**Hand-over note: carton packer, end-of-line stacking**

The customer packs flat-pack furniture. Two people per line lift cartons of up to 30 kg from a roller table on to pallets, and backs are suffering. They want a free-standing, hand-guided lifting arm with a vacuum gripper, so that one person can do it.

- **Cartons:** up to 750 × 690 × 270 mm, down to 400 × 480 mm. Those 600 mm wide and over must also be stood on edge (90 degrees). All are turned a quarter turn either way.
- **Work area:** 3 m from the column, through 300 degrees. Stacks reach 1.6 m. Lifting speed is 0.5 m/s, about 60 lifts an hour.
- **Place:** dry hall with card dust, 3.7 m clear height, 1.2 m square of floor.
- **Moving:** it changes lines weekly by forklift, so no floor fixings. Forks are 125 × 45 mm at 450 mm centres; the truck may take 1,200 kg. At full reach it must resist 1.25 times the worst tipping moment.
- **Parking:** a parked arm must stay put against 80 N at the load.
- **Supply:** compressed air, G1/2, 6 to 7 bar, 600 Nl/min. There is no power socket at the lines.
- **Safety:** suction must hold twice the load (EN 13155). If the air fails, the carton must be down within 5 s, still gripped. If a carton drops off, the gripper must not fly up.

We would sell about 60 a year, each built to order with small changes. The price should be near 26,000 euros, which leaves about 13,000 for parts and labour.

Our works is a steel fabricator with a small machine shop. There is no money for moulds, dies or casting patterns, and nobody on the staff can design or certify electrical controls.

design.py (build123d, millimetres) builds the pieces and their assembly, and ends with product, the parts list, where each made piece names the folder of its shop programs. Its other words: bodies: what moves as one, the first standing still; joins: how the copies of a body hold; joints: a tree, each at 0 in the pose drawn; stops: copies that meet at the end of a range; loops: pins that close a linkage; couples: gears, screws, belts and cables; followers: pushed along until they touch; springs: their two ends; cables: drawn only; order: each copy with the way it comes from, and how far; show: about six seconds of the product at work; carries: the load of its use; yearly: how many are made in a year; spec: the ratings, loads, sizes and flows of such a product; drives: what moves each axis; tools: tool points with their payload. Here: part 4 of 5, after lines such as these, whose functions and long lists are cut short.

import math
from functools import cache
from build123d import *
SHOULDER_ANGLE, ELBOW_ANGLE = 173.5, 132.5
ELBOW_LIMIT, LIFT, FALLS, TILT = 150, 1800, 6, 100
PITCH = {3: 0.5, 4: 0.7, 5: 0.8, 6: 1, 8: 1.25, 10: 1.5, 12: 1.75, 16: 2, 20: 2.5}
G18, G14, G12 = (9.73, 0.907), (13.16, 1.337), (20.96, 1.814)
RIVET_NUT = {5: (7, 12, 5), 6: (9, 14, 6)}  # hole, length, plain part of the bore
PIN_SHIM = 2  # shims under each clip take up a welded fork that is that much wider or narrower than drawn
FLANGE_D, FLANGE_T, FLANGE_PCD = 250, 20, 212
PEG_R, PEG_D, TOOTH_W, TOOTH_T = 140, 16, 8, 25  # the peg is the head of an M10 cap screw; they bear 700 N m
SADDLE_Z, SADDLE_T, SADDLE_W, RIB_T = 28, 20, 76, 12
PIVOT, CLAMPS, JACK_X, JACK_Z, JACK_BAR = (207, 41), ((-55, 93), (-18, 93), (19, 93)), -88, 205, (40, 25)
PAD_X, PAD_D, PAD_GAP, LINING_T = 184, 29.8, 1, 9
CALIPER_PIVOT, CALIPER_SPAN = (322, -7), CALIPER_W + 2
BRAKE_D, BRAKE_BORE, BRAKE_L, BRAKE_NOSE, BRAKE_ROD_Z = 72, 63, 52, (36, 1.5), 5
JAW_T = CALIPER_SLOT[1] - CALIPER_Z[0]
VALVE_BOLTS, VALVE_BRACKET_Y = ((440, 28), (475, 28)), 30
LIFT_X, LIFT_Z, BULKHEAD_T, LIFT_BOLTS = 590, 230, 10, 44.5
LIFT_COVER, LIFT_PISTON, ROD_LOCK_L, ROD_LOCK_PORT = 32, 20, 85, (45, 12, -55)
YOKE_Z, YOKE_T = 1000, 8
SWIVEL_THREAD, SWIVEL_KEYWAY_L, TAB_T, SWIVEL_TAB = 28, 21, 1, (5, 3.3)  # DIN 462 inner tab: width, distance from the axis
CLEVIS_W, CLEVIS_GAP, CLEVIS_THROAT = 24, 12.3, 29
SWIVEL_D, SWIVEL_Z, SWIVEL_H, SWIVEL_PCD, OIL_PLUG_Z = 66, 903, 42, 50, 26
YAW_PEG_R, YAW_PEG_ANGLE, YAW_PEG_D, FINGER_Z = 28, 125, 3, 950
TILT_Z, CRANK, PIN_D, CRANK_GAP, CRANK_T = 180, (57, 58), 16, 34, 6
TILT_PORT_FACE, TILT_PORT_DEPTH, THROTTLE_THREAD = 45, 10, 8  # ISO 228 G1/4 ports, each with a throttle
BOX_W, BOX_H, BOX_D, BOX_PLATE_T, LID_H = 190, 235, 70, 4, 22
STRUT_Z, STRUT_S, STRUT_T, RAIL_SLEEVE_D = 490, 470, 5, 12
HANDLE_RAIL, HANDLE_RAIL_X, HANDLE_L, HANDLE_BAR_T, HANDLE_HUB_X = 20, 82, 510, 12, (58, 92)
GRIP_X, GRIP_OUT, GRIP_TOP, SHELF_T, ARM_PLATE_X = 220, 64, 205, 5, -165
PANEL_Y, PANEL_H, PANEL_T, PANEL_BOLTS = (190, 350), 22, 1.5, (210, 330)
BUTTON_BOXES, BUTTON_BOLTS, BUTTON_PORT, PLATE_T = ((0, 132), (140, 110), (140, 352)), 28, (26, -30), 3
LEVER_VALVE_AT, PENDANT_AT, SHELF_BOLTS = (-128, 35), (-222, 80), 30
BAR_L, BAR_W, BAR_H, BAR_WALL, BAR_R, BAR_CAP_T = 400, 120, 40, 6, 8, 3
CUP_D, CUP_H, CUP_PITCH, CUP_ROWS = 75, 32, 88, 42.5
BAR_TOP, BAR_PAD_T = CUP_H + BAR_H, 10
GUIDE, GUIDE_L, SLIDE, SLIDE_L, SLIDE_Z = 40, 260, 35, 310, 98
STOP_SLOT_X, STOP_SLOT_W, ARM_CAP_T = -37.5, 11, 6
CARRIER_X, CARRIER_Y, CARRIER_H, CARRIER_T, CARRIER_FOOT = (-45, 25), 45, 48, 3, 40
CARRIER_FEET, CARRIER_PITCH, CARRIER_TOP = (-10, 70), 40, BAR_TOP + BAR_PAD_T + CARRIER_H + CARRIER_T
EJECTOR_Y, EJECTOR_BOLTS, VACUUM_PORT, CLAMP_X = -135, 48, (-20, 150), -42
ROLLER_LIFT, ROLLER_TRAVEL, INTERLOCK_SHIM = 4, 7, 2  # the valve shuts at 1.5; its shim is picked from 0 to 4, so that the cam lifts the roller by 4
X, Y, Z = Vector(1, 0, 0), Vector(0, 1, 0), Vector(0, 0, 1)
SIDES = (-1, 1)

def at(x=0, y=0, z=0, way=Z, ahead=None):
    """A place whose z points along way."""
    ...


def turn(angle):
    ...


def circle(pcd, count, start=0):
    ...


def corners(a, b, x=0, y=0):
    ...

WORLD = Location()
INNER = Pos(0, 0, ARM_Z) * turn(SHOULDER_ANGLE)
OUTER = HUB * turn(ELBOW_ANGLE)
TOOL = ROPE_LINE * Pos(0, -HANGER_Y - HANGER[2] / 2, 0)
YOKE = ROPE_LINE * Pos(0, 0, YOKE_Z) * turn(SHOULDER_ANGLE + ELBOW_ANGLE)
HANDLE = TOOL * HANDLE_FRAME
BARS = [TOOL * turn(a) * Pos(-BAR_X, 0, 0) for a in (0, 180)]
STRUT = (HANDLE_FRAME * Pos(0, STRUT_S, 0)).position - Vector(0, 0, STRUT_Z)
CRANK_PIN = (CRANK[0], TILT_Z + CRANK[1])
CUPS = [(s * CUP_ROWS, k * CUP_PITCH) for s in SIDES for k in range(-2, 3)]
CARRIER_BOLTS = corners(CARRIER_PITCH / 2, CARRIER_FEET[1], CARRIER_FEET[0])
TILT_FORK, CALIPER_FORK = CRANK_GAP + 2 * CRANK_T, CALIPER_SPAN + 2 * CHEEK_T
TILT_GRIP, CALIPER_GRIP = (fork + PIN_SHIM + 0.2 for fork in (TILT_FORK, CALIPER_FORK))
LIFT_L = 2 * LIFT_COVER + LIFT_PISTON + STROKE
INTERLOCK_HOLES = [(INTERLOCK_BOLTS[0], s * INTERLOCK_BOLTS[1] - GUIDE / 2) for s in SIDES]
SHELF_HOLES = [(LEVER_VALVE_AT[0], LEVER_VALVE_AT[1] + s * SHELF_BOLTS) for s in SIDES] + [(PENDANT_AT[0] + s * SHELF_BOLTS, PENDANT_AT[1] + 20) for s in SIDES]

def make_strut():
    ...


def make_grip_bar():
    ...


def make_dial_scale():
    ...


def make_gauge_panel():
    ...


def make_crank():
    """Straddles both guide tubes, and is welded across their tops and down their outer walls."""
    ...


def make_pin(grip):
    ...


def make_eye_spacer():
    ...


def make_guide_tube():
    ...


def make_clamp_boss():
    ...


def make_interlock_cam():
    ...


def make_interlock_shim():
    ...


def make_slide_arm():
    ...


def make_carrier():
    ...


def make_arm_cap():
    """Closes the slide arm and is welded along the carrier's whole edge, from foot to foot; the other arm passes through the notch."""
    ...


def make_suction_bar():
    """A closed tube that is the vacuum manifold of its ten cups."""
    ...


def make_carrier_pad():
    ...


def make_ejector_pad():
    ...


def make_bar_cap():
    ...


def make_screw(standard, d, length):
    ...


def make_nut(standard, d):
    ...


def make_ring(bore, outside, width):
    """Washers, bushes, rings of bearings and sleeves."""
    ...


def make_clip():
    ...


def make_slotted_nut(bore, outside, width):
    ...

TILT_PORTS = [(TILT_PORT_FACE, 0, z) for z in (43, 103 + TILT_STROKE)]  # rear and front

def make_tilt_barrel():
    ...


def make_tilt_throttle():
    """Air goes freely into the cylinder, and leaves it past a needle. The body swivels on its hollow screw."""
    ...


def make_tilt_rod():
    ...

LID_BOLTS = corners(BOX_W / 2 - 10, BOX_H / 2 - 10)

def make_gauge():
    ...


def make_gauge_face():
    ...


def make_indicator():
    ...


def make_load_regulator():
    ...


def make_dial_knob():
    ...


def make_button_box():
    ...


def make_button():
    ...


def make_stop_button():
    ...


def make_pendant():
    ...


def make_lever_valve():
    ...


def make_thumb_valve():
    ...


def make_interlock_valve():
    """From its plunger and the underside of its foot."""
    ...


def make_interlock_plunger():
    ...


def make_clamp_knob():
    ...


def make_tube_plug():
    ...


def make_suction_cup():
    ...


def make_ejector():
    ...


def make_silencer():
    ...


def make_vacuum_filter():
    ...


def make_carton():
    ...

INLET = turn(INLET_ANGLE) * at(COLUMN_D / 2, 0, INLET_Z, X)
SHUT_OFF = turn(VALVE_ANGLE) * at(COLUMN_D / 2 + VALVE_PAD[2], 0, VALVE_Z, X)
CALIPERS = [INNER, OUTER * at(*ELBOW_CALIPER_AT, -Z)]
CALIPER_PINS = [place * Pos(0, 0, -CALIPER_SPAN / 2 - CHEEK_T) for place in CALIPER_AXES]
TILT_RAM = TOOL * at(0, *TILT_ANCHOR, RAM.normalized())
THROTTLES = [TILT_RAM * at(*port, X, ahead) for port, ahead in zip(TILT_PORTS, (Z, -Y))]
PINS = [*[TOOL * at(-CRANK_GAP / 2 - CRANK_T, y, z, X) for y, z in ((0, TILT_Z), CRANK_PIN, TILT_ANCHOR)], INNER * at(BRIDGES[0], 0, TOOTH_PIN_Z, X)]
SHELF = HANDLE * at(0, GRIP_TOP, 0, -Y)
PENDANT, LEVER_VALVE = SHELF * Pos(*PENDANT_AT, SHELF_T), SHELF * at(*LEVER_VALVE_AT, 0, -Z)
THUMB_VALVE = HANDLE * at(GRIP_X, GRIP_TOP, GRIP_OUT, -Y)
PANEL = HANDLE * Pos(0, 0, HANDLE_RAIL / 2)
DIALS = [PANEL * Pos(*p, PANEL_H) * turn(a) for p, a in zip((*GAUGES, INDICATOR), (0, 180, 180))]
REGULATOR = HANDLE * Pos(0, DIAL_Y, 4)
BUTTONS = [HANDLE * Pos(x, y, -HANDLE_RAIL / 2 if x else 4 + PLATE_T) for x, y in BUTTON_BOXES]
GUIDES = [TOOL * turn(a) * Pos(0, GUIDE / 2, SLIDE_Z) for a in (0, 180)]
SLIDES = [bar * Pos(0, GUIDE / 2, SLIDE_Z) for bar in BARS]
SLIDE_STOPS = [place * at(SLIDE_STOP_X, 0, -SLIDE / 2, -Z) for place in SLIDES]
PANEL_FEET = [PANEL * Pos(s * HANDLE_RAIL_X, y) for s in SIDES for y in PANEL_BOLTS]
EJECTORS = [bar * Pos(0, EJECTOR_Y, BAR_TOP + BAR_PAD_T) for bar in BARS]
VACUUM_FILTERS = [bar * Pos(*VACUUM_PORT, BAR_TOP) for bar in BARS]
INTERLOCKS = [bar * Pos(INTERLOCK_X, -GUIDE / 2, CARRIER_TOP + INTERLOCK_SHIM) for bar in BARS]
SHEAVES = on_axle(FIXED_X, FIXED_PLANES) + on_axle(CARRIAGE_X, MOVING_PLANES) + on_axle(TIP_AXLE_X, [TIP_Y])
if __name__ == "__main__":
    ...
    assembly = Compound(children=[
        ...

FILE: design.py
        TOOL * at(HANDLE_RAIL / 2 - HANDLE_RAIL_X, 0, STRUT_Z, X, STRUT.normalized()) * make_strut(),  # Strut-1
        TOOL * at(HANDLE_RAIL / 2 - HANDLE_RAIL_X, 0, STRUT_Z, -X) * make_screw("ISO7380", 8, 16),  # Strut screw-1
        HANDLE * at(-HANDLE_RAIL_X - HANDLE_RAIL / 2, STRUT_S, 0, -X) * make_screw("ISO7380", 8, 35),  # Strut bolt-1
        HANDLE * at(HANDLE_RAIL / 2 - HANDLE_RAIL_X + STRUT_T, STRUT_S, 0, X) * make_nut("ISO7040", 8),  # Strut nut-1
        *[HANDLE * at(s * GRIP_X, GRIP_TOP, GRIP_OUT, Y) * make_grip_bar() for s in SIDES],  # Grip bar
        *[HANDLE * at(s * GRIP_X, GRIP_TOP + 2, GRIP_OUT, Y) * make_ring(21.2, 32, 300) for s in SIDES],  # Grip
        *[HANDLE * at(s * GRIP_X, HANDLE_L + HANDLE_BAR_T, GRIP_OUT, Y) * make_screw("ISO7380", 10, 30) for s in SIDES],  # Grip foot screw
        SHELF * Pos(-GRIP_X, GRIP_OUT, SHELF_T) * make_screw("ISO7380", 8, 20),  # Grip screw-1
        THUMB_VALVE * make_thumb_valve(),  # Thumb valve-1
        PENDANT * make_pendant(),  # Pendant-1
        LEVER_VALVE * make_lever_valve(),  # Lever valve-1
        *[SHELF * (at(*p, SHELF_T) if k < 2 else at(*p, 0, -Z)) * make_screw("ISO7380", 5, 12) for k, p in enumerate(SHELF_HOLES)],  # Shelf screw
        *[place * make_button_box() for place in BUTTONS],  # Button box
        BUTTONS[0] * Pos(0, 0, 56) * make_stop_button(),  # Stop button-1
        *[place * Pos(0, 0, 56) * make_button() for place in BUTTONS[1:]],  # Button
        *[place * at(s * BUTTON_BOLTS, 0, -PLATE_T, -Z) * make_screw("ISO7380", 5, 12) for place in BUTTONS for s in SIDES],  # Button screw
        PANEL * make_gauge_panel(),  # Gauge panel-1
        *[place * Pos(0, 0, PANEL_T) * make_screw("ISO7380", 5, 12) for place in PANEL_FEET],  # Panel screw
        *[place * make_gauge() for place in DIALS[:2]],  # Gauge
        *[place * Pos(0, 0, 2) * make_gauge_face() for place in DIALS[:2]],  # Gauge face
        *[place * at(0, 0, -PANEL_T, -Z) * make_slotted_nut(50, 62, 6) for place in DIALS[:2]],  # Gauge nut
        DIALS[2] * make_indicator(),  # Indicator-1
        DIALS[2] * at(0, 0, -PANEL_T, -Z) * make_slotted_nut(22, 33, 6),  # Indicator nut-1
        REGULATOR * make_load_regulator(),  # Load regulator-1
        REGULATOR * Pos(0, 0, PLATE_T) * make_dial_scale(),  # Dial scale-1
        REGULATOR * Pos(0, 0, PLATE_T + 2) * make_slotted_nut(30, 42, 6),  # Regulator nut-1
        REGULATOR * Pos(0, 0, 14) * make_dial_knob(),  # Dial knob-1

        TILT_RAM * make_tilt_barrel(),  # Tilt cylinder-1
        TILT_RAM * make_tilt_rod(),  # Tilt rod-1
        *[place * make_tilt_throttle() for place in THROTTLES],  # Tilt throttle
        *[place * make_pin(TILT_GRIP) for place in PINS],  # Pin
        *[place * Pos(0, 0, fork) * make_ring(PIN_D + 0.1, 22, PIN_SHIM) for pins, fork in ((PINS, TILT_FORK), (CALIPER_PINS, CALIPER_FORK)) for place in pins],  # Pin shim
        *[place * Pos(0, 0, TILT_GRIP + 0.02) * make_clip() for place in PINS],  # Clip
        *[TOOL * at(s * 10.6, *CRANK_PIN, s * X) * make_eye_spacer() for s in SIDES],  # Eye spacer
        *[TOOL * at(x, 0, TILT_Z, X) * make_crank() for x in (-CRANK_GAP / 2 - CRANK_T, CRANK_GAP / 2)],  # Crank
        *[place * make_guide_tube() for place in GUIDES],  # Guide tube
        *[place * Pos(CLAMP_X, 0, GUIDE / 2) * make_clamp_boss() for place in GUIDES],  # Clamp boss
        *[place * Pos(0, 0, GUIDE / 2) * make_interlock_cam() for place in GUIDES],  # Interlock cam
        *[place * Pos(CLAMP_X, 0, SLIDE / 2) * make_clamp_knob() for place in GUIDES],  # Clamp knob
        *[place * make_slide_arm() for place in SLIDES],  # Slide arm
        *[place * at(CARRIER_X[0] + SLIDE_L, 0, 0, X) * make_tube_plug() for place in SLIDES],  # Tube plug
        *[bar * at(CARRIER_X[0] - ARM_CAP_T, 0, BAR_TOP, X) * make_arm_cap() for bar in BARS],  # Arm cap
        *[place * make_screw("ISO4762", 6, 16) for place in SLIDE_STOPS],  # Slide stop
        *[bar * Pos(0, 0, BAR_TOP + BAR_PAD_T) * make_carrier() for bar in BARS],  # Carrier
        *[bar * Pos(*p, BAR_TOP + BAR_PAD_T + CARRIER_T) * make_screw("ISO4762", 6, 12) for bar in BARS for p in CARRIER_BOLTS],  # Carrier screw
        *[place * make_interlock_valve() for place in INTERLOCKS],  # Interlock valve
        *[place * make_interlock_plunger() for place in INTERLOCKS],  # Interlock plunger
        *[bar * Pos(0, 0, CARRIER_TOP) * make_interlock_shim() for bar in BARS],  # Interlock shim
        *[bar * Pos(*p, CARRIER_TOP + INTERLOCK_SHIM + 3) * make_screw("ISO7380", 4, 8) for bar in BARS for p in INTERLOCK_HOLES],  # Interlock screw
        *[bar * Pos(0, 0, CUP_H + BAR_H / 2) * make_suction_bar() for bar in BARS],  # Suction bar
        *[bar * at(0, s * (BAR_L / 2 - BAR_CAP_T), CUP_H + BAR_H / 2, s * Y) * make_bar_cap() for bar in BARS for s in SIDES],  # Bar cap
        *[bar * Pos(CARRIER_FEET[0], s * CARRIER_FEET[1], BAR_TOP) * make_carrier_pad() for bar in BARS for s in SIDES],  # Carrier pad
        *[bar * Pos(0, EJECTOR_Y, BAR_TOP) * make_ejector_pad() for bar in BARS],  # Ejector pad
        *[bar * Pos(*p) * make_suction_cup() for bar in BARS for p in CUPS],  # Suction cup
        *[place * make_ejector() for place in EJECTORS],  # Ejector
        *[place * Pos(s * EJECTOR_BOLTS, 0, 7) * make_screw("ISO4762", 6, 16) for place in EJECTORS for s in SIDES],  # Ejector screw
        *[place * at(0, 32, 88, Y) * make_silencer() for place in EJECTORS],  # Silencer
        *[place * make_vacuum_filter() for place in VACUUM_FILTERS],  # Vacuum filter
        TOOL * make_carton(),  # Carton-1
    ])

# ---------------------------------------------------------------- the product

ORANGE, DARK, PALE = "#f0561a paint", "#262c36 paint", "#d9dade paint"
S235, S355, ALU = "mild steel S235", "structural steel S355", "aluminium 6061-T6"
BLACK, GREY, BLUE = "black plastic", "#c9cbd0 plastic", "#1560c8 plastic"
BUTTON_STATION = "pneumatic push-button station 22 mm, brass inserts, with a plain or a latching stop head"
THRUSTER = "two-stage spring-applied brake cylinder 63 x 5, nose M36 x 1.5, 2400 N, air frees it at 4.2 bar"


def made(material, finish, *names):
    return {name: {"folder": name.lower().replace(" ", "_"), "material": material, "finish": finish} for name in names}


def standard(size, *names, **more):
    return {name: {"bought": size, **more} for name in names}


def bought(name, finish, material, grams, *threads, **more):
    return {"bought": name, "finish": finish, "material": material, "grams": grams, **({"threads": list(threads)} if threads else {}), **more}


def thread(male, size, start, way, length):
    d, pitch = size if isinstance(size, tuple) else (size, PITCH[size])
    return {"male": male, "d": d, "pitch": pitch, "from": list(Vector(start)), "to": list(Vector(start) + way * length)}


def n(name, first=1, last=None):
    """Copies of a piece by number."""
    return [f"{name}-{k}" for k in range(first, (last or first) + 1)]


def spot(frame, *point):
    return [round(v, 3) for v in (frame * Pos(*point)).position]


def heading(frame, way):
    return [round(v, 6) for v in (frame * Pos(way.normalized())).position - frame.position]


def put(copies, way=None, travel=0, frame=WORLD):
    return {"put": copies, **({"from": heading(frame, way), "travel": travel} if way else {})}


def lead(copies, frame, *moves):
    return {"put": copies, "path": [[v * move.length for v in heading(frame, move)] for move in moves]}


def group(name, *steps):
    return {"group": name, "steps": list(steps)}


def both_sides(copies, travel, frame, way=Y):
    half = len(copies) // 2
    return [put(copies[:half], -way, travel, frame), put(copies[half:], way, travel, frame)]


def round_about(name, points, lift, reach):
    """A ring of fasteners, each brought in sideways and then along the axis."""
    return [lead(n(name, k), WORLD, lift * Z, Vector(*p).normalized() * reach) for k, p in enumerate(points, 1)]


def within(*steps):
    return [copy for step in steps for copy in (within(*step["steps"]) if "group" in step else step["put"]) if copy[0] != "@"]


def joined(kind, firsts, seconds):
    return [[a, b, kind] for a in firsts for b in seconds]


def paired(kind, firsts, seconds):
    return [[a, b, kind] for a, b in zip(firsts, seconds)]


PIECES = {
    **made(S235, DARK, "Base slab", "Skid plate", "Ballast block", "Corner block", "Foot plate", "Column", "Gusset", "Valve pad", "Receiver pad"),
    "Column flange": {"folder": "flange", "material": S235, "finish": DARK},
    "Housing flange": {"folder": "flange", "material": S235, "finish": ORANGE},
    **made(S355, ORANGE, "Shoulder barrel", "Saddle plate", "Saddle rib", "Inner beam", "Root cheek", "Nose cheek", "Nose plate", "Elbow hub", "Spine side", "Head boss", "Stem neck",
           "Stop tooth", "Stop bridge", "Elbow stop", "Neck floor"),
    **made(S235, ORANGE, "Disc flange", "Pivot spacer", "Jack bar", "Rear plate", "End plate", "Belly plate", "Caliper lug", "Valve bracket", "Spine top", "Head plate",
           "Head fork", "Head skirt", "Neck lug", "Bulkhead", "Guide rail", "Valve tray", "Tip floor", "Hanger", "Stem", "Stem pad", "Stem eye", "Cylinder lug", "Box plate",
           "Strut post", "Strut", "Crank", "Guide tube", "Clamp boss", "Interlock cam", "Slide arm", "Carrier", "Arm cap", "Nose lug", "Root plate"),
    **made(S235, "black paint", "Hose tab"),
    **made(S235, "zinc steel", "Brake disc", "Rope yoke", "Seat plate"),
    **made(S235, "blackened steel", "Elbow disc"),
    **made(S355, "zinc steel", "Equaliser", "Clevis"),
    **made("steel C45", "zinc steel", "Caliper pin", "Pin", "Rope thimble"),
    **made("alloy steel 42CrMo4", "steel", "Shoulder spindle"),
    **made("alloy steel 42CrMo4", "blackened steel", "Fixed axle", "Tip axle", "Carriage axle"),
    **made("alloy steel 42CrMo4", "zinc steel", "Swivel pin"),
    **made("alloy steel 42CrMo4", ORANGE, "Elbow spindle"),
    **made(ALU, "aluminium", "Housing cap", "Handle spacer", "Grip bar", "Tip spacer", "Sheave spacer", "Carriage", "Pad piston"),
    **made(ALU, "#2b2b2e paint", "Caliper"),
    **made(ALU, ORANGE, "Swivel housing", "Suction bar", "Bar cap", "Carrier pad", "Ejector pad", "Handle bar", "Handle hub", "Handle rail", "Rail sleeve", "Top arm"),
    **made("aluminium 5052-H32", ORANGE, "Shelf", "Arm plate", "Button plate", "Cross plate", "Dial plate"),
    **made("aluminium 5052-H32", "aluminium", "Trim shim", "Interlock shim", "Dial scale", "Deep cover", "Taper cover", "Tip cover"),
    **made("aluminium 5052-H32", PALE, "Gauge panel"),
    **made("brass C360", "brass", "Air stem", "Eye spacer"),
    **made("acetal (POM)", BLACK, "Hub cap", "Rope guide", "Guide shoe"),
    **made("PA6", "#e8e2cf plastic", "Sheave"),
    **made("rubber NBR", "black rubber", "Bumper"),
    **standard("ISO4017 M12x25", "Steady screw"), **standard("ISO4017 M12x55", "Flange bolt"), **standard("ISO4017 M12x160", "Reservoir bolt", finish="blackened steel"),
    **standard("ISO4762 M16x120", "Pivot bolt", finish=ORANGE), **standard("ISO4017 M12x200", "Jack screw"), **standard("ISO4762 M12x35", "Saddle screw"),
    **standard("ISO4762 M16x25", "Cheek screw", finish=ORANGE), **standard("ISO4762 M10x200", "Handle bolt"), **standard("ISO4762 M12x40", "Seat screw"),
    **standard("ISO7380 M10x30", "Cylinder screw", "Grip foot screw"),
    **standard("ISO4762 M10x20", "Stop peg"), **standard("ISO4762 M8x25", "Spindle screw"), **standard("ISO4762 M6x75", "Filter screw"),
    **standard("ISO4762 M6x50", "Guide screw", "Clamp screw"), **standard("ISO4762 M6x20", "Cap screw", "Swivel screw"), **standard("ISO4762 M6x16", "Ejector screw", "Slide stop"),
    **standard("ISO4762 M10x90", "Lock screw"), **standard("ISO4762 M8x55", "Hub screw"), **standard("ISO4762 M6x30", "Hanger screw"), **standard("ISO4762 M8x16", "Receiver screw"),
    **standard("ISO4762 M6x35", "Loop screw"), **standard("ISO4762 M6x12", "Carrier screw"), **standard("ISO4762 M5x65", "Tray screw"),
    **standard("ISO4762 M5x50", "Block screw", "Valve screw"), **standard("ISO4762 M5x25", "Lid screw"), **standard("ISO4762 M5x16", "Bracket screw"),
    **standard("ISO4762 M5x12", "Island screw"), **standard("ISO4762 M5x10", "Reservoir screw"),
    **standard("ISO7380 M10x20", "Axle screw", finish="zinc steel"), **standard("ISO7380 M8x35", "Strut bolt"),
    **standard("ISO7380 M8x20", "Grip screw"), **standard("ISO7380 M8x16", "Disc screw", "Strut screw"), **standard("ISO7380 M6x16", "Collar screw"),
    **standard("ISO7380 M5x12", "Shelf screw", "Button screw", "Panel screw"), **standard("ISO7380 M6x6", "Oil plug", finish="blackened steel"),
    **standard("ISO7380 M4x6", "Cover screw", finish="stainless steel"), **standard("ISO7380 M4x8", "Interlock screw", finish="stainless steel"),
    **standard("ISO7380 M3x5", "Tip screw", finish="stainless steel"),
    **standard("ISO4035 M20", "Foot nut"), **standard("ISO4035 M20x1.5", "Stem nut"), **standard("ISO4035 M12", "Jack nut", "Steady nut"), **standard("ISO4032 M20", "Column nut"),
    **standard("ISO7040 M16", "Pivot nut"), **standard("ISO7040 M12", "Flange nut", "Reservoir nut"),
    **standard("ISO7040 M10", "Handle nut", "Peg nut", "Clevis nut"), **standard("ISO7040 M8", "Strut nut"), **standard("ISO7040 M6", "Rope nut"),
    **standard("ISO7089 M20", "Column washer"), **standard("ISO7089 M16", "Cheek washer", finish=ORANGE), **standard("ISO7089 M10", "Peg washer"),
    **standard("ISO2338 10x100", "Sling pin"), **standard("ISO2338 6x50", "Axle pin"),
    **standard("ISO2338 3x40", "Yaw finger"), **standard("ISO2338 3x16", "Yaw peg"), **standard("DIN6799 12", "Clip", "Caliper clip"),
    **standard("ORING 16x2", "O-ring"), **standard("ORING 80x2.5", "Cap ring"), **standard("BEARING 6903", "Inner ring", "Outer ring"),
    **{f"{size} rivet nut": bought(f"blind rivet nut M{d}, flush head", "zinc steel", "steel", d - 3, thread(False, d, (0, 0, -RIVET_NUT[d][2]), -Z, RIVET_NUT[d][1] - RIVET_NUT[d][2]))
       for size, d in (("Small", 5), ("Large", 6))},
    "Snap ring": bought("bore snap ring SB 30", "steel", "spring steel", 1.5, flexible=True),
    "Edge trim": bought("clip-on edge trim for 1.2 mm sheet", "black rubber", "rubber EPDM", 8),
    "Levelling foot": bought("levelling foot M20 x 110, pad 52", "zinc steel", "steel", 400, thread(True, 20, (0, 0, 21), Z, 109)),
    "Column stud": bought("stud DIN 939 M20 x 65", "zinc steel", "steel", 210, thread(True, 20, (0, 0, 0), Z, 25), thread(True, 20, (0, 0, 44), Z, 46)),
    "Saddle shim": bought("shim washer 17 x 36, picked to suit from 1.5 to 2.5", "steel", "steel", 12),
    "Axle shim": bought("shim washer 10.5 x 22, picked to suit from 0.5 to 1.5", "steel", "steel", 2),
    "Pin shim": bought("shim washers DIN 988 16 x 22, picked to suit from 0.1 to 4", "steel", "steel", 3),
    "Ball seat": bought("spherical washer set DIN 6319 C and D for M12", "steel", "steel", 10),
    "Ball washer": bought("spherical washer set DIN 6319 C and D for M12", "steel", "steel", 7),
    "Reservoir shim": bought("shim washer 12.5 x 22, picked to suit from 0.5 to 1.5", "steel", "steel", 2),
    "Stop pad": bought("rubber pad 42 x 20 x 16, 90 Shore A", "black rubber", "rubber NBR", 17),
    "Elbow buffer": bought("hollow rubber buffer 60 x 22 x 60, 65 Shore A", "black rubber", "rubber NBR", 175),
    "Shoulder cup": bought("taper roller bearing 30212", "steel", "steel", 320),
    "Shoulder cone": bought("taper roller bearing 30212", "steel", "steel", 570),
    "Elbow cup": bought("taper roller bearing 30209", "steel", "steel", 170),
    "Elbow cone": bought("taper roller bearing 30209", "steel", "steel", 310),
    "Shoulder seal": bought("shaft seal 75x110x10 NBR", "black rubber", "rubber NBR", 70),
    "Elbow seal": bought("shaft seal 55x85x8 NBR", "black rubber", "rubber NBR", 40),
    "Shoulder tab washer": bought("tab washer MB12", "steel", "steel", 25),
    "Elbow tab washer": bought("tab washer MB9", "steel", "steel", 15),
    "Shoulder nut": bought("slotted lock nut KM12, M60 x 2", "steel", "steel", 170, thread(False, (60, 2), (0, 0, 0), Z, 11)),
    "Elbow nut": bought("slotted lock nut KM9, M45 x 1.5", "steel", "steel", 120, thread(False, (45, 1.5), (0, 0, 0), Z, 10)),
    "Thrust shaft washer": bought("thrust ball bearing 51103", "steel", "steel", 17),
    "Thrust housing washer": bought("thrust ball bearing 51103", "steel", "steel", 8),
    "Swivel bush": bought("sintered bronze bush 17x21x20", "bronze", "sintered bronze", 17),
    "Tilt bush": bought("sintered bronze flanged bush 16x20x15", "bronze", "sintered bronze", 15),
    "Air coupling": bought("air inlet plug G1/2 with non-return valve and push-in 12, 10 bar", "brass", "brass", 80, thread(True, G12, (0, 0, 0), -Z, 12)),
    "Receiver": bought("slim aluminium air receiver 14 l, 11 bar, with drain cock and inspection plug", DARK, "aluminium", 4700),
    "Grommet": bought("rubber grommet 15 x 20 for an 8 mm wall", "black rubber", "rubber NBR", 3),
    "Inlet fitting": bought("push-in fitting G1/4 - 12", "nickel", "brass", 22, thread(True, G14, (0, 0, 0), -Z, 8)),
    "Spindle elbow": bought("swivel push-in elbow G1/2 - 12", "nickel", "brass", 70, thread(True, G12, (0, 0, 0), -Z, 10)),
    "Wide union": bought("bulkhead push-in union 10, M16 x 1.5", "nickel", "brass", 30, thread(True, (16, 1.5), (0, 0, 0), -Z, 20)),
    "Elbow union": bought("swivel bulkhead push-in elbow 10, M16 x 1.5", "nickel", "brass", 45, thread(True, (16, 1.5), (0, 0, -YOKE_T), Z, 14)),
    "Thin union": bought("bulkhead push-in union 6, M12 x 1", "nickel", "brass", 16, thread(True, (12, 1), (0, 0, 0), -Z, 20)),
    "Brake lining": bought("moulded brake friction pad 30 x 9, friction 0.4 on dry steel", "#4a3324 plastic", "phenolic friction compound", 12),
    "Brake cylinder": bought(THRUSTER, "#2b2b2e paint", "aluminium", 620, thread(True, BRAKE_NOSE, (0, 0, 0), Z, JAW_T)),
    "Brake rod": bought(THRUSTER, "chrome", "steel", 300, thread(True, 8, (0, 0, BRAKE_ROD_Z), Z, 9)),
    "Lift cylinder": bought("low-friction short-build air cylinder 100 x 300, long rod", "aluminium", "aluminium", 4200, thread(False, G12, (LIFT_COVER / 2, 0, -55), Z, 14),
                            *[thread(False, 10, (x, *p), way, 20) for x, way in ((0, X), (LIFT_L, -X)) for p in corners(LIFT_BOLTS, LIFT_BOLTS)]),
    "Lift rod": bought("low-friction short-build air cylinder 100 x 300, long rod", "chrome", "steel", 2700, thread(True, (20, 1.5), (0, 0, 0), Z, 26)),
    "Rod lock": bought("spring-applied rod lock for a 25 mm rod, 5 kN both ways, frees at 3 bar", "aluminium", "aluminium", 2400, thread(False, G18, ROD_LOCK_PORT, Z, 9)),
    "Release valve": bought("3/2 banjo sequence valve G1/8 with quick exhaust, opens at 1.8 bar on its pilot", "aluminium", "aluminium", 70, thread(True, G18, (0, 0, 0), Z, 7)),
    "Tilt cylinder": bought("double-acting air cylinder 80 x 125 with rear eye, rod end and piloted check valves", "#2b2b2e paint", "aluminium", 1800,
                            *[thread(False, G14, port, -X, TILT_PORT_DEPTH) for port in TILT_PORTS]),
    "Tilt rod": bought("double-acting air cylinder 80 x 125 with rear eye, rod end and piloted check valves", "chrome", "steel", 1300),
    "Tilt throttle": bought("banjo one-way flow regulator G1/4 - 8, meter-out, with lock nut", "nickel", "brass", 60, thread(True, G14, (0, 0, 0), -Z, THROTTLE_THREAD)),
    "Brake valve": bought("quick-exhaust valve G1/8 with silencer", "aluminium", "aluminium", 180,
                          *[thread(False, 5, (s * (VALVE_BOLTS[1][0] - VALVE_BOLTS[0][0]) / 2, 0, 0), Z, 12) for s in SIDES]),
    "Shut-off valve": bought("lockable venting 3/2 shut-off valve G1/2 with silencer", "aluminium", "aluminium", 600),
    "Whistle valve": bought("in-line low-pressure whistle G1/2, sounds below 5.2 bar", "aluminium", "aluminium", 300),
    "Pilot block": bought("pilot line junction block", "aluminium", "aluminium", 140),
    "Hose clamp": bought("twin hose clamp DIN 3015-3, 16 mm", BLACK, "PP", 50),
    "Loop clamp": bought("low twin hose clamp, 16 mm", BLACK, "PP", 35),
    "Filter regulator": bought("filter-regulator G1/2, 5 micron, with gauge and return flow", "#8d8f92 plastic", "aluminium", 750),
    "Reservoir": bought("aluminium air reservoir 2 l, 11 bar, with drain", "black paint", "aluminium", 1300),
    "Manifold": bought("valve manifold G1/2 with a 4.5 bar sequence valve, two piloted 3/2 valves, shuttle and non-return valves and 0.5 mm bleed", "aluminium", "aluminium", 650),
    "Relay valve": bought("piloted precision relay valve G1/2 with silencer and G1/8 gauge port", "aluminium", "aluminium", 750, thread(False, G18, (30, 0, -40), -X, 9)),
    "Overload valve": bought("relief valve G1/8, sealed at 5.6 bar", "brass", "brass", 30, thread(True, G18, (0, 0, 0), -Z, 7)),
    "Lock valve": bought("piloted banjo lock valve G1/2 with flow cut-off, gauge port and 2 mm lowering bleed", "brass", "brass", 260, thread(True, G12, (0, 0, 0), Z, 11)),
    "Rope terminal": bought("swaged eye terminal 8 for 4 mm rope", "stainless steel", "stainless steel", 15),
    "Rope stop": bought("screw-on cone end stop for 4 mm rope", "stainless steel", "stainless steel", 22),
    "Rope pin": bought("shoulder screw ISO 7379 8 x 40, M6", "blackened steel", "steel", 23, thread(True, 6, (0, 0, -40), -Z, 11)),
    "Clevis pin": bought("shoulder screw ISO 7379 12 x 25, M10", "blackened steel", "steel", 45, thread(True, 10, (0, 0, -25), -Z, 15)),
    "Clevis tab washer": bought("tab washer DIN 462 12", "zinc steel", "steel", 5),
    "Guide washer": bought("wide washer ISO 7093 M6", "zinc steel", "steel", 3),
    "Wide coil": bought("recoil air hose PU 10 x 6.5, 5 m", BLUE, "TPU", 280, flexible=True),
    "Thin coil": bought("recoil air hose PU 6 x 4, 3 m", BLUE, "TPU", 70, flexible=True),
    "Control box": bought("ABS enclosure 190 x 235 with hose entries", GREY, "ABS", 420, *[thread(False, 5, (*p, BOX_D), -Z, 14) for p in LID_BOLTS]),
    "Box lid": bought("ABS enclosure lid 190 x 235", GREY, "ABS", 220),
    "Valve island": bought("pneumatic logic island for lift and brakes, six valves", "aluminium", "aluminium", 650),
    "Head island": bought("pneumatic logic island for vacuum and tilt, six valves, rear ports", "aluminium", "aluminium", 650),
    "Interlock valve": bought("3/2 roller plunger valve, spring return, shuts when pressed 1.5 mm, 7 mm of travel", "aluminium", "aluminium", 85),
    "Interlock plunger": bought("3/2 roller plunger valve, spring return, shuts when pressed 1.5 mm, 7 mm of travel", "steel", "steel", 20),
    "Gauge": bought("panel gauge 50 mm", BLACK, "ABS", 70, thread(True, (50, 1.5), (0, 0, 0), -Z, 20)),
    "Gauge face": bought("panel gauge 50 mm", "white plastic", "acrylic", 5),
    "Gauge nut": bought("panel nut M50 x 1.5", BLACK, "PA6", 8, thread(False, (50, 1.5), (0, 0, 0), Z, 6)),
    "Indicator": bought("pneumatic indicator 22 mm", "#1c7a3c plastic", "ABS", 25, thread(True, (22, 1), (0, 0, 0), -Z, 20)),
    "Indicator nut": bought("panel nut M22 x 1", BLACK, "PA6", 3, thread(False, (22, 1), (0, 0, 0), Z, 6)),
    "Load regulator": bought("precision regulator 0 to 7 bar with its stop at 5.4, panel neck M30", BLACK, "zinc", 380, thread(True, (30, 1.5), (0, 0, 0), Z, 13)),
    "Regulator nut": bought("panel nut M30 x 1.5", BLACK, "PA6", 5, thread(False, (30, 1.5), (0, 0, 0), Z, 6)),
    "Dial knob": bought("fluted push-on knob 64 mm, for a 10 mm shaft with a flat", BLACK, "PA6", 60),
    "Button box": bought(BUTTON_STATION, GREY, "ABS", 190, *[thread(False, 5, (s * BUTTON_BOLTS, 0, 0), Z, 12) for s in SIDES]),
    "Button": bought(BUTTON_STATION, BLACK, "ABS", 15),
    "Stop button": bought(BUTTON_STATION, BLACK, "ABS", 25),
    "Pendant": bought("pneumatic grip and load pendant, brass inserts", "#b4b6ba plastic", "ABS", 260, *[thread(False, 5, (s * SHELF_BOLTS, 20, 0), Z, 12) for s in SIDES]),
    "Lever valve": bought("5/3 lever valve G1/8, springs to the middle", "#9a9c9e paint", "aluminium", 320, *[thread(False, 5, (0, s * SHELF_BOLTS, 0), Z, 12) for s in SIDES]),
    "Thumb valve": bought("3/2 thumb valve with M8 stud", "aluminium", "aluminium", 110, thread(True, 8, (0, 0, 0), -Z, 13)),
    "Grip": bought("foam rubber grip sleeve 22 x 32 x 300", "black rubber", "rubber NBR", 50),
    "Clamp knob": bought("star knob DIN 6336 M8 x 17", BLACK, "PA6", 22, thread(True, 8, (0, 0, 0), Z, 17)),
    "Tube plug": bought("ribbed tube plug 35 x 35", BLACK, "HDPE", 6),
    "Suction cup": bought("bellows suction cup 75 mm, G1/4 with restrictor", "#6f7580 rubber", "rubber NBR", 45, thread(True, G14, (0, 0, CUP_H), Z, 7)),
    "Ejector": bought("multi-stage vacuum ejector with air-saving cut-off, 3 to 6 bar, 120 Nl/min", "aluminium", "aluminium", 620, thread(False, G12, (0, 32, 88), -Y, 14)),
    "Silencer": bought("through-flow silencer G1/2", BLACK, "PA6", 90, thread(True, G12, (0, 0, 0), -Z, 11)),
    "Vacuum filter": bought("vacuum filter with check valve G1/4", "nickel", "aluminium", 55, thread(True, G14, (0, 0, 0), -Z, 7)),
    "Carton": bought("carton 750 x 690 x 270, empty", "#b8906c card", "card", 1500, prop=True),
}
PIECES["Swivel pin"]["threads"] = [thread(True, 12, (0, 0, SWIVEL_THREAD), -Z, SWIVEL_THREAD - 3)]
PIECES["Clevis"]["threads"] = [thread(False, 12, (0, 0, TAB_T), Z, CLEVIS_THROAT - CLEVIS_GAP / 2 - TAB_T)]
PIECES["Saddle plate"]["threads"] = [thread(False, 12, (JACK_X, 0, 0), Z, SADDLE_T)]

# Order of assembly; each weldment is painted before anything is fitted to it, and the heads at the arm's root once it is levelled.
# Every thread without a lock nut takes thread locker, and every pipe thread a sealant.
BASE_STEPS = group(
    "base", put(n("Base slab")), put(n("Ballast block", 1, 4) + n("Corner block", 1, 8), -Z, 100), put(n("Skid plate"), -Z, 30),
    put(n("Foot nut", 1, 4), -Z, 100), put(n("Levelling foot", 1, 4), -Z, 140), put(n("Steady nut", 1, 4), Z, 20), put(n("Steady screw", 1, 4), Z, 30), put(n("Column stud", 1, 4), Z, 30))
COLUMN_STEPS = group(
    "column", put(n("Foot plate")), put(n("Column"), Z, 50), *[put(n("Gusset", k + 1), X + Z, 50, turn(45 + 90 * k)) for k in range(4)],
    put(n("Column flange"), Z, 30), put(n("Valve pad") + n("Receiver pad", 1, 2), Z, 20, SHUT_OFF), put(n("Grommet", 1, 2), Z, 20, SHUT_OFF),
    put(n("Receiver"), Z, 40, SHUT_OFF), put(n("Receiver screw", 1, 2), Z, 25, SHUT_OFF),
    put(n("Shut-off valve"), Z, 40, SHUT_OFF), put(n("Valve screw", 1, 2), Z, 60, SHUT_OFF), put(n("Air coupling"), Z, 40, INLET))
SADDLE_STEPS = group(
    "saddle", put(n("Saddle plate")), put(n("Saddle rib", 1, 2), Z, 80), put(n("Pivot spacer"), X, 50, INNER), put(n("Stop bridge", 1, 2), Z, 50),
    group("tooth", put(n("Stop tooth")), *both_sides(n("Stop pad", 1, 2), 20, INNER)), put(["@tooth"], -Z, 130), put(n("Pin", 4), -X, 60, INNER), put(n("Pin shim", 4), X, 15, INNER), put(n("Clip", 4), Z, 35))
AIR_STEPS = group("air inlet", put(n("Air stem")), put(n("O-ring", 1), Z, 20), put(n("O-ring", 2), Z, 20))
SHOULDER_STEPS = group(
    "shoulder", put(n("Shoulder barrel")), put(n("Housing flange"), -Z, 100), put(n("Disc flange"), Z, 40), put(n("Brake disc"), Z, 30), put(n("Disc screw", 1, 6), Z, 30),
    put(n("Peg washer"), Z, 10), put(n("Stop peg"), Z, 30), put(n("Peg nut"), -Z, 20), put(n("Shoulder cup") + n("Shoulder cone"), Z, 50), put(n("Shoulder seal"), Z, 20),
    put(n("Shoulder cup", 2) + n("Shoulder cone", 2), -Z, 60), put(n("Shoulder spindle"), Z, 230), put(n("Shoulder tab washer"), -Z, 40), put(n("Shoulder nut"), -Z, 40),
    AIR_STEPS, put(["@air inlet"], -Z, 50), put(n("Housing cap"), -Z, 50), put(n("Cap screw", 1, 4), -Z, 30), put(n("Stem nut"), -Z, 30), put(n("Inlet fitting"), -Z, 15),
    SADDLE_STEPS, put(["@saddle"], Z, 50), put(n("Saddle screw", 1, 6), Z, 100), put(n("Spindle elbow"), Z, 100))
INNER_STEPS = group(
    "inner link", put(n("Inner beam")), put(n("Root plate"), -X, 30, INNER),
    put(n("Caliper lug", 1, 2) + n("Valve bracket"), -Z, 30), *both_sides(n("Root cheek", 1, 2), 30, INNER), put(n("Jack bar"), Z, 60),
    put(n("Rear plate"), -X, 30, INNER), put(n("End plate"), X, 30, INNER), *both_sides(n("Nose cheek", 1, 2), 30, INNER), put(n("Nose plate"), -Z, 40), put(n("Belly plate"), -Z, 60),
    put(n("Elbow stop"), Z, 40), put(n("Nose lug"), X, 30, INNER), put(n("Elbow buffer"), Z, 70), *both_sides(n("Bumper", 1, 2), 20, INNER),
    put(n("Small rivet nut", 1, 4) + n("Large rivet nut", 1, 4), -Y, 20, INNER),
    put(n("Filter regulator") + n("Whistle valve") + n("Pilot block") + n("Hose clamp", 1, 2), -Y, 30, INNER),
    put(n("Filter screw", 1, 2) + n("Block screw", 1, 4) + n("Clamp screw", 1, 2), -Y, 80, INNER))
CALIPER_STEPS = [group(
    f"caliper {k}", put(n("Caliper", k)), put(n("Brake lining", 2 * k - 1), -Z, 60, place),
    group(f"pad ram {k}", put(n("Brake cylinder", k) + n("Brake rod", k)), put(n("Pad piston", k), Z, 20, place), put(n("Brake lining", 2 * k), Z, 20, place)),
    put([f"@pad ram {k}"], -Z, 40, place)) for k, place in enumerate(CALIPERS, 1)]
HUB_STEPS = group(
    "hub", put(n("Elbow hub")), put(n("Elbow cup") + n("Elbow cone"), Z, 50), put(n("Elbow seal"), Z, 20), put(n("Elbow cup", 2) + n("Elbow cone", 2), -Z, 60),
    put(n("Elbow disc"), Z, 20), put(n("Collar screw", 1, 6), Z, 25))

def stack(first, count, spacers, way):
    """Sheaves, each with its bearing and snap ring, go on one end of an axle with a spacer after each."""
    steps = []
    for k, spacer in zip(range(first, first + count), spacers):
        steps += [group(f"sheave {k}", put(n("Sheave", k)), put(n("Inner ring", k) + n("Outer ring", k), way, 20, OUTER), put(n("Snap ring", k), way, 10, OUTER)),
                  put([f"@sheave {k}"], way, 70, OUTER), put(spacer, way, 70, OUTER)]
    return steps


FIXED_STEPS = group(
    "fixed block", put(n("Fixed axle")), *stack(1, 3, [n("Sheave spacer", 1), n("Sheave spacer", 2), n("Rope thimble", 1)], -Y),
    *stack(4, 3, [n("Sheave spacer", 3), n("Sheave spacer", 4), n("Rope thimble", 2)], Y))
CARRIAGE_STEPS = group(
    "moving block", put(n("Carriage")), put(n("Carriage axle"), Y, 100, OUTER),
    put(n("Sheave spacer", 5), -Y, 60, OUTER), *stack(7, 3, [n("Sheave spacer", k) for k in (6, 7, 8)], -Y),
    put(n("Sheave spacer", 9), Y, 60, OUTER), *stack(10, 3, [n("Sheave spacer", k) for k in (10, 11, 12)], Y), *both_sides(n("Guide shoe", 1, 2), 20, OUTER))
LIFT_STEPS = group(
    "lift unit", put(n("Lift cylinder") + n("Lift rod")), put(n("Rod lock"), X, 420, OUTER), put(n("Lock screw", 1, 4), X, 100, OUTER),
    put(n("Seat plate"), -X, 20, OUTER), put(n("Cylinder screw", 1, 4), -X, 40, OUTER),
    FIXED_STEPS, put(["@fixed block"], X, 320, OUTER), CARRIAGE_STEPS, put(["@moving block"], X, 50, OUTER))
TIP_STEPS = group(
    "tip block", put(n("Tip axle")), *[put(n("Sheave spacer", k), Y if k > 14 else -Y, 80, OUTER) for k in range(13, 17)],
    *stack(13, 1, [n("Tip spacer", 1)], -Y), *stack(14, 1, [n("Tip spacer", 2)], Y))
OUTER_STEPS = group(
    "outer link",
    group("near side", put(n("Spine side", 1)), put(n("Guide rail", 1, 2), Y, 20, OUTER), put(n("Hose tab"), -Z, 20)),
    group("far side", put(n("Spine side", 2)), put(n("Guide rail", 3, 4), -Y, 20, OUTER)),
    group("head", put(n("Head boss")), put(n("Head fork"), -Z, 30), put(n("Head plate"), Z, 30), put(n("Head skirt", 1), Y, 120, OUTER), put(n("Head skirt", 2), -Y, 120, OUTER)),
    put(n("Spine top")), put(["@near side"], -Y, 30, OUTER), put(n("Bulkhead"), Y, 150, OUTER), put(["@far side"], Y, 30, OUTER), put(n("Valve tray") + n("Tip floor"), -Z, 40),
    put(["@head"], -X, 120, OUTER), group("floor", put(n("Neck floor")), put(n("Neck lug", 1, 2), Z, 20)), put(["@floor"], -Z, 100),
    # the elbow is built on the bench: only the last 19 mm of the spindle are tight in the upper cone, and the nut sets the lower one
    put(n("Elbow spindle"), Z, 220), put(n("Spindle screw", 1, 6), Z, 50), put(n("Sling pin"), -Y, 100, OUTER),
    HUB_STEPS, put(["@hub"], -Z, 150), put(n("Elbow tab washer"), -Z, 40), put(n("Elbow nut"), -Z, 40),
    CALIPER_STEPS[1], lead(["@caliper 2"], OUTER, 250 * X, -200 * Z), put(n("Caliper pin", 2), -Y, 120, OUTER), put(n("Pin shim", 6), Y, 50, OUTER), put(n("Caliper clip", 2), -X, 20, OUTER),
    LIFT_STEPS, put(["@lift unit"], X, 1250, OUTER), *[put(n("Ball seat", k) + n("Ball washer", k), -Z, 120) for k in (2, 1)], put(n("Seat screw"), -X, 45, OUTER), put(n("Axle pin"), Z, 60),
    lead(n("Axle shim", 1, 2), OUTER, 40 * X, -150 * Z), *both_sides(n("Axle screw", 1, 2), 30, OUTER), put(n("Lock valve") + n("Release valve"), -Z, 60),
    TIP_STEPS, put(["@tip block"], X, 150, OUTER), put(n("Axle shim", 3, 4), X, 100, OUTER), *both_sides(n("Axle screw", 3, 4), 30, OUTER), put(n("Rope stop", 1, 2), -Z, 50),
    group("relay", put(n("Relay valve")), put(n("Overload valve"), X, 20, OUTER)), put(n("Reservoir") + n("Manifold") + ["@relay"], -Z, 130), put(n("Reservoir shim", 1, 2), -Z, 100),
    put(n("Reservoir bolt"), -Y, 170, OUTER), put(n("Reservoir nut"), Y, 30, OUTER),
    put(n("Reservoir screw", 1, 2) + n("Tray screw", 1, 4), -Z, 100), put(n("Wide union") + n("Thin union", 1, 2), -Z, 40), put(n("Rope guide"), -Z, 30),
    put(n("Guide washer", 1, 2), -Z, 10), put(n("Guide screw", 1, 2), -Z, 60), put(n("Loop clamp"), -Z, 60), put(n("Loop screw"), Y, 40, OUTER),
    put(n("Deep cover") + n("Taper cover"), -Z, 140), *both_sides(n("Cover screw", 1, 8), 15, OUTER), put(n("Edge trim"), -X, 15, OUTER),
    put(n("Tip cover"), X + Z, 30, OUTER), put(n("Tip screw", 1, 2), Z, 15))
SWIVEL_STEPS = group(
    "swivel", put(n("Swivel housing")), put(n("Swivel bush"), Z, 30), put(n("Thrust shaft washer") + n("Thrust housing washer"), -Z, 30), put(n("Swivel pin"), -Z, 140),
    put(n("Yaw finger"), X, 45, YOKE), put(n("Yaw peg"), Z, 20), put(n("Oil plug"), Y, 15),
    put(n("Rope yoke"), Z, 40), put(n("Clevis tab washer"), Z, 30), put(n("Clevis"), Z, 30), put(n("Thin union", 3, 4), Z, 40), put(n("Elbow union"), -Z, 18),
    put(n("Equaliser"), Z, 40), put(n("Clevis pin"), X, 45, YOKE), put(n("Clevis nut"), -X, 20, YOKE),
    put(n("Rope terminal", 1, 2), Z, 30), put(n("Rope pin"), Y, 60, YOKE), put(n("Rope nut"), -Y, 15, YOKE))
PANEL_STEPS = group(
    "panel", put(n("Gauge panel")), *[put(n("Gauge", k) + n("Gauge face", k), Z, 50, HANDLE) for k in (1, 2)], put(n("Indicator"), Z, 50, HANDLE),
    put(n("Gauge nut", 1, 2) + n("Indicator nut"), -Z, 50, HANDLE))
HANDLE_STEPS = group(
    "handle", put(n("Handle bar")), put(n("Handle rail", 1, 2), -Y, 30, HANDLE), *both_sides(n("Rail sleeve", 1, 2), 25, HANDLE, X),
    put(n("Handle hub", 1, 2), -Y, 30, HANDLE), put(n("Cross plate") + n("Dial plate"), Z, 30, HANDLE),
    put(n("Button plate", 1, 2), -Z, 20, HANDLE), put(n("Shelf"), -X, 30), put(n("Top arm"), -X, 30), put(n("Arm plate"), -X, 130), put(n("Small rivet nut", 5, 8), Z, 20, HANDLE),
    *[step for k in (1, 2) for step in (group(f"grip {k}", put(n("Grip bar", k)), put(n("Grip", k), Y, 320, HANDLE)), put([f"@grip {k}"], Z, 100, HANDLE))],
    put(n("Grip foot screw", 1, 2), Y, 40, HANDLE), put(n("Grip screw") + n("Thumb valve"), -Y, 30, HANDLE), lead(n("Pendant"), HANDLE, -8 * Y, -130 * X), put(n("Shelf screw", 3, 4), Y, 20, HANDLE),
    put(n("Lever valve"), Y, 30, HANDLE), put(n("Shelf screw", 1, 2), -Y, 20, HANDLE), put(n("Button box", 1) + n("Stop button"), Z, 30, HANDLE),
    *[put(n("Button box", k + 1) + n("Button", k), Z, 30, HANDLE) for k in (1, 2)],
    put(n("Button screw", 1, 6), -Z, 20, HANDLE), put(n("Load regulator"), -Z, 50, HANDLE), put(n("Dial scale"), Z, 40, HANDLE), put(n("Regulator nut"), Z, 40, HANDLE),
    put(n("Dial knob"), Z, 30, HANDLE), PANEL_STEPS, put(["@panel"], Z, 40, HANDLE), put(n("Panel screw", 1, 4), Z, 20, HANDLE))
CRADLE_STEPS = group(
    "cradle", put(n("Guide tube", 1)), put(n("Guide tube", 2), -Y, 30), put(n("Crank", 1, 2), Z, 50), put(n("Clamp boss", 1, 2) + n("Interlock cam", 1, 2), Z, 20))
BAR_STEPS = [group(
    f"bar {k + 1}", put(n("Suction bar", k + 1)), *both_sides(n("Bar cap", 2 * k + 1, 2 * k + 2), 20, bar),
    put(n("Carrier pad", 2 * k + 1, 2 * k + 2) + n("Ejector pad", k + 1), Z, 20), put(n("Suction cup", 10 * k + 1, 10 * k + 10), -Z, 20),
    group(f"arm {k + 1}", put(n("Slide arm", k + 1)), put(n("Arm cap", k + 1), -X, 20, bar), put(n("Carrier", k + 1), Z, 70),
          put(n("Large rivet nut", k + 5), -Z, 20), put(n("Tube plug", k + 1), X, 20, bar)),
    put([f"@arm {k + 1}"], Z, 30), put(n("Carrier screw", 4 * k + 1, 4 * k + 4), Z, 20), put(n("Ejector", k + 1) + n("Vacuum filter", k + 1), Z, 30),
    put(n("Interlock shim", k + 1), Z, 10), put(n("Interlock valve", k + 1) + n("Interlock plunger", k + 1), Z, 30), put(n("Interlock screw", 2 * k + 1, 2 * k + 2), Z, 15),
    put(n("Ejector screw", 2 * k + 1, 2 * k + 2), Z, 25), put(n("Silencer", k + 1), Y, 30, bar)) for k, bar in enumerate(BARS)]
TOOL_STEPS = group(
    "tool", put(n("Stem")), put(n("Stem pad"), Y, 20), put(n("Stem eye"), -Z, 30), *both_sides(n("Cylinder lug", 1, 2), 20, WORLD, X), put(n("Strut post"), -X, 20),
    put(n("Box plate"), -Y, 20), *both_sides(n("Tilt bush", 1, 2), 20, WORLD, X),
    group("hanger", put(n("Stem neck")), put(n("Hanger"), -Z, 20), SWIVEL_STEPS, put(["@swivel"], Z, 30), *round_about("Swivel screw", circle(SWIVEL_PCD, 4), -25, 120)),
    put(n("Trim shim"), Y, 20), put(["@hanger"], Y, 60), put(n("Hanger screw", 1, 4), Y, 35),
    CRADLE_STEPS, put(["@cradle"], -Z, 100), put(n("Pin", 1), -X, 60), put(n("Pin shim", 1), X, 15), put(n("Clip", 1), -Y, 30),
    put(n("Tilt cylinder") + n("Tilt rod"), Y, 100), put(n("Eye spacer", 1, 2), Y, 60), put(n("Pin", 2, 3), -X, 60), put(n("Pin shim", 2, 3), X, 15), put(n("Clip", 2, 3), -Y, 16),
    put(n("Tilt throttle", 1, 2), X, 30),
    *[step for k, bar in enumerate(BARS) for step in (BAR_STEPS[k], put([f"@bar {k + 1}"], -X, 170, bar), put(n("Slide stop", k + 1), -Z, 20), put(n("Clamp knob", k + 1), Z, 30))],
    HANDLE_STEPS, put(["@handle"], Y, 200), put(n("Handle spacer", 1, 2), -Y, 80), put(n("Handle bolt"), -X, 210), put(n("Handle nut"), X, 30),
    lead(n("Strut"), HANDLE, -26 * Z, -400 * X), put(n("Strut screw") + n("Strut bolt"), -X, 45), lead(n("Strut nut"), HANDLE, 11 * X, -60 * Z, -300 * X),
    put(n("Control box"), -Y, 30), put(n("Valve island") + n("Head island"), -Y, 90), put(n("Island screw", 1, 4), -Y, 90), put(n("Box lid"), -Y, 20), put(n("Lid screw", 1, 4), -Y, 40))
ORDER = [
    BASE_STEPS, put(["@base"]), COLUMN_STEPS, put(["@column"], Z, 80), put(n("Column washer", 1, 4), Z, 50), put(n("Column nut", 1, 4), Z, 50),
    SHOULDER_STEPS, put(["@shoulder"], Z, 150), *round_about("Flange bolt", circle(FLANGE_PCD, 8, 22.5), 60, 700), *round_about("Flange nut", circle(FLANGE_PCD, 8, 22.5), -20, 700),
    INNER_STEPS, put(["@inner link"], Z, 200), lead(n("Saddle shim", 1, 3) + n("Saddle shim", 5, 7), INNER, 20 * X, 200 * Z), lead(n("Saddle shim", 4) + n("Saddle shim", 8), INNER, 50 * X, -200 * Z),
    put(n("Pivot bolt"), Y, 130, INNER), put(n("Pivot nut"), -Y, 40, INNER), put(n("Jack nut"), -X, 40, INNER), put(n("Jack screw"), Z, 220),
    *both_sides(n("Cheek washer", 1, 6), 20, INNER), *both_sides(n("Cheek screw", 1, 6), 35, INNER),
    CALIPER_STEPS[0], lead(["@caliper 1"], INNER, 50 * X, -150 * Z), put(n("Caliper pin"), -Y, 95, INNER), put(n("Pin shim", 5), Y, 15, INNER), put(n("Caliper clip"), -X, 20, INNER),
    put(n("Brake valve"), -Y, 60, INNER), put(n("Bracket screw", 1, 2), Y, 25, INNER),
    OUTER_STEPS, put(["@outer link"], Z, 200), put(n("Hub screw", 1, 8), -Z, 60),
    group("cap", put(n("Hub cap")), put(n("Cap ring"), Z, 15)), put(["@cap"], -Z, 20),
    TOOL_STEPS, put(["@tool"], -Z, 100), *[{"put": [coil], "in_place": "wound"} for coil in n("Thin coil", 1, 2) + n("Wide coil")], put(n("Carton"), -Z, 50),
]

HUB_RING = [copy for copy in within(HUB_STEPS) if "cone" not in copy]
MOVING = {
    **{f"{name} pad": n("Brake rod", k) + n("Pad piston", k) + n("Brake lining", 2 * k) for k, name in enumerate(("shoulder", "elbow"), 1)},
    "caliper": within(CALIPER_STEPS[0]),
    "elbow caliper": within(CALIPER_STEPS[1]),
    **{f"{side} roller": n("Interlock plunger", k) for k, side in enumerate(("right", "left"), 1)},
    **{f"sheave {k}": n("Sheave", k) + n("Outer ring", k) + n("Snap ring", k) for k in range(1, len(SHEAVES) + 1)},
    "carriage": n("Lift rod") + within(CARRIAGE_STEPS),
    "tilt barrel": n("Tilt cylinder") + n("Tilt throttle", 1, 2),
    "tilt rod": n("Tilt rod"),
    "right bar": within(BAR_STEPS[0]) + n("Slide stop", 1),
    "left bar": within(BAR_STEPS[1]) + n("Slide stop", 2),
    "cradle": within(CRADLE_STEPS) + n("Pin", 1, 2) + n("Pin shim", 1, 2) + n("Clip", 1, 2) + n("Eye spacer", 1, 2) + n("Clamp knob", 1, 2) + n("Carton"),
    **{f"rope end {k}": n("Rope terminal", k) for k in (1, 2)},
    "equaliser": n("Equaliser") + n("Rope pin") + n("Rope nut"),
    "yoke": [copy for copy in within(SWIVEL_STEPS) if copy not in ("Swivel housing-1", "Swivel bush-1", "Thrust housing washer-1", "Yaw peg-1", "Oil plug-1")],
    "tool": within(TOOL_STEPS),
    "outer link": [copy for copy in within(OUTER_STEPS) if copy not in HUB_RING] + n("Wide coil") + n("Thin coil", 1, 2),
    "inner link": within(SADDLE_STEPS, INNER_STEPS) + HUB_RING + n("Shoulder spindle") + n("Shoulder cone", 1, 2) + n("Shoulder tab washer") + n("Shoulder nut")
    + n("Saddle screw", 1, 6) + n("Spindle elbow") + n("Pivot bolt") + n("Pivot nut") + n("Jack screw") + n("Jack nut") + n("Cheek washer", 1, 6) + n("Cheek screw", 1, 6)
    + n("Saddle shim", 1, 8) + n("Caliper pin") + n("Pin shim", 5) + n("Caliper clip") + n("Brake valve") + n("Bracket screw", 1, 2) + n("Hub screw", 1, 8) + n("Hub cap") + n("Cap ring"),
    "frame": within(*ORDER),
}
BODY_OF = {copy: body for body, copies in reversed(MOVING.items()) for copy in copies}
BODIES = {body: [copy for copy, home in BODY_OF.items() if home == body] for body in reversed(MOVING)}

# MIG welds throughout; TIG on the aluminium bars and handle
WELDS = [
    (n("Base slab") + n("Skid plate"), n("Ballast block", 1, 4) + n("Corner block", 1, 8)),
    (n("Column"), n("Foot plate") + n("Column flange") + n("Gusset", 1, 4) + n("Valve pad") + n("Receiver pad", 1, 2)), (n("Foot plate"), n("Gusset", 1, 4)),
    (n("Shoulder barrel"), n("Housing flange") + n("Disc flange")), (n("Saddle rib", 1, 2), n("Saddle plate") + n("Pivot spacer") + n("Stop bridge", 1, 2)),
    (n("Inner beam"), n("Root plate") + n("Root cheek", 1, 2) + n("Nose cheek", 1, 2) + n("End plate") + n("Caliper lug", 1, 2) + n("Valve bracket")),
    (n("Root cheek", 1, 2), n("Jack bar") + n("Rear plate")), (n("Nose cheek", 1, 2), n("Nose plate") + n("Belly plate") + n("End plate")), (n("Nose plate"), n("End plate") + n("Elbow stop") + n("Nose lug")),
    (n("Head plate") + n("Head fork"), n("Head boss") + n("Head skirt", 1, 2)), (n("Spine side", 2), n("Head skirt", 1)), (n("Spine side", 1), n("Head skirt", 2)),
    (n("Spine side", 1, 2), n("Spine top") + n("Bulkhead") + n("Valve tray") + n("Tip floor") + n("Head plate") + n("Head fork") + n("Neck floor")),
    (n("Spine side", 1), n("Guide rail", 1, 2) + n("Hose tab")), (n("Spine side", 2), n("Guide rail", 3, 4)), (n("Spine top"), n("Head plate")), (n("Neck floor"), n("Neck lug", 1, 2)),
    (n("Stem neck"), n("Hanger")),  # on both faces of the hanger
    (n("Stem"), n("Stem pad") + n("Stem eye") + n("Cylinder lug", 1, 2) + n("Strut post") + n("Box plate")),
    (n("Handle rail", 1, 2), n("Handle bar") + n("Cross plate") + n("Dial plate")), (n("Handle rail", 1), n("Handle hub", 1) + n("Rail sleeve", 1) + n("Shelf") + n("Top arm")),
    (n("Handle rail", 2), n("Handle hub", 2) + n("Rail sleeve", 2) + n("Button plate", 1, 2)), (n("Arm plate"), n("Shelf") + n("Top arm")), (n("Guide tube", 1, 2), n("Crank", 1, 2)),
    (n("Guide tube", 1), n("Guide tube", 2)),  # flush seams from end to end, in the grooves between their corners above and below
    *[(n("Guide tube", k), n("Clamp boss", k) + n("Interlock cam", k)) for k in (1, 2)], *[(n("Arm cap", k), n("Slide arm", k) + n("Carrier", k)) for k in (1, 2)],
    *[(n("Suction bar", k), n("Bar cap", 2 * k - 1, 2 * k) + n("Carrier pad", 2 * k - 1, 2 * k) + n("Ejector pad", k)) for k in (1, 2)],
]
JOINS = [
    *[join for firsts, seconds in WELDS for join in joined("weld", firsts, seconds)],
    *joined("press", n("Shoulder barrel"), n("Shoulder cup", 1, 2) + n("Shoulder seal")), ["Shoulder spindle-1", "Shoulder cone-1", "press"],
    *joined("press", n("Elbow hub"), n("Elbow cup", 1, 2) + n("Elbow seal") + n("Cap ring")), ["Hub cap-1", "Cap ring-1", "press"], ["Elbow spindle-1", "Elbow cone-1", "press"],
    *joined("press", n("Column"), n("Grommet", 1, 2)), ["Swivel pin-1", "Yaw finger-1", "press"], ["Swivel housing-1", "Yaw peg-1", "press"], ["Fixed axle-1", "Axle pin-1", "press"],
    ["Elbow stop-1", "Elbow buffer-1", "press"], *joined("glue", n("Stop tooth"), n("Stop pad", 1, 2)), ["Elbow spindle-1", "Sling pin-1", "press"], ["Deep cover-1", "Edge trim-1", "clamp"],
    *joined("crimp", n("Inner beam"), n("Small rivet nut", 1, 4) + n("Large rivet nut", 1, 4)), *paired("crimp", n("Slide arm", 1, 2), n("Large rivet nut", 5, 6)),
    *joined("crimp", n("Handle rail", 1), n("Small rivet nut", 5, 6)), *joined("crimp", n("Handle rail", 2), n("Small rivet nut", 7, 8)),
    *paired("glue", n("Caliper") + n("Pad piston") + n("Caliper", 2) + n("Pad piston", 2), n("Brake lining", 1, 4)), *joined("glue", n("Inner beam"), n("Bumper", 1, 2)),
    *paired("press", n("Sheave", 1, 14), n("Outer ring", 1, 14)), *paired("snap", n("Sheave", 1, 14), n("Snap ring", 1, 14)),
    *joined("press", n("Carriage axle"), n("Carriage") + n("Guide shoe", 1, 2)),
    ["Swivel housing-1", "Swivel bush-1", "press"], *joined("press", n("Stem eye"), n("Tilt bush", 1, 2)), *paired("press", n("Grip bar", 1, 2), n("Grip", 1, 2)),
    ["Load regulator-1", "Dial knob-1", "press"], *paired("press", n("Slide arm", 1, 2), n("Tube plug", 1, 2)),
    *paired("snap", n("Pin", 1, 4) + n("Caliper pin", 1, 2), n("Clip", 1, 4) + n("Caliper clip", 1, 2)),
]

PEG_ANGLE = math.degrees(math.asin((PEG_D + TOOTH_W) / 2 / PEG_R))
CALIPER_FLOAT = round(math.degrees(PAD_GAP / (CALIPER_PIVOT[0] - PAD_X + PAD_D / 2)), 2)
SHOULDER_RANGE = [round(PEG_ANGLE - SHOULDER_ANGLE, 2), round(360 - PEG_ANGLE - SHOULDER_ANGLE, 2)]
ELBOW_RANGE = [-ELBOW_LIMIT - ELBOW_ANGLE, ELBOW_LIMIT - ELBOW_ANGLE]
YAW_GAP, FINGER_ANGLE = math.degrees(math.asin(YAW_PEG_D / YAW_PEG_R)), SHOULDER_ANGLE + ELBOW_ANGLE - YAW_PEG_ANGLE
YAW_RANGE = [round(FINGER_ANGLE - 360 + YAW_GAP, 2), round(FINGER_ANGLE - YAW_GAP, 2)]
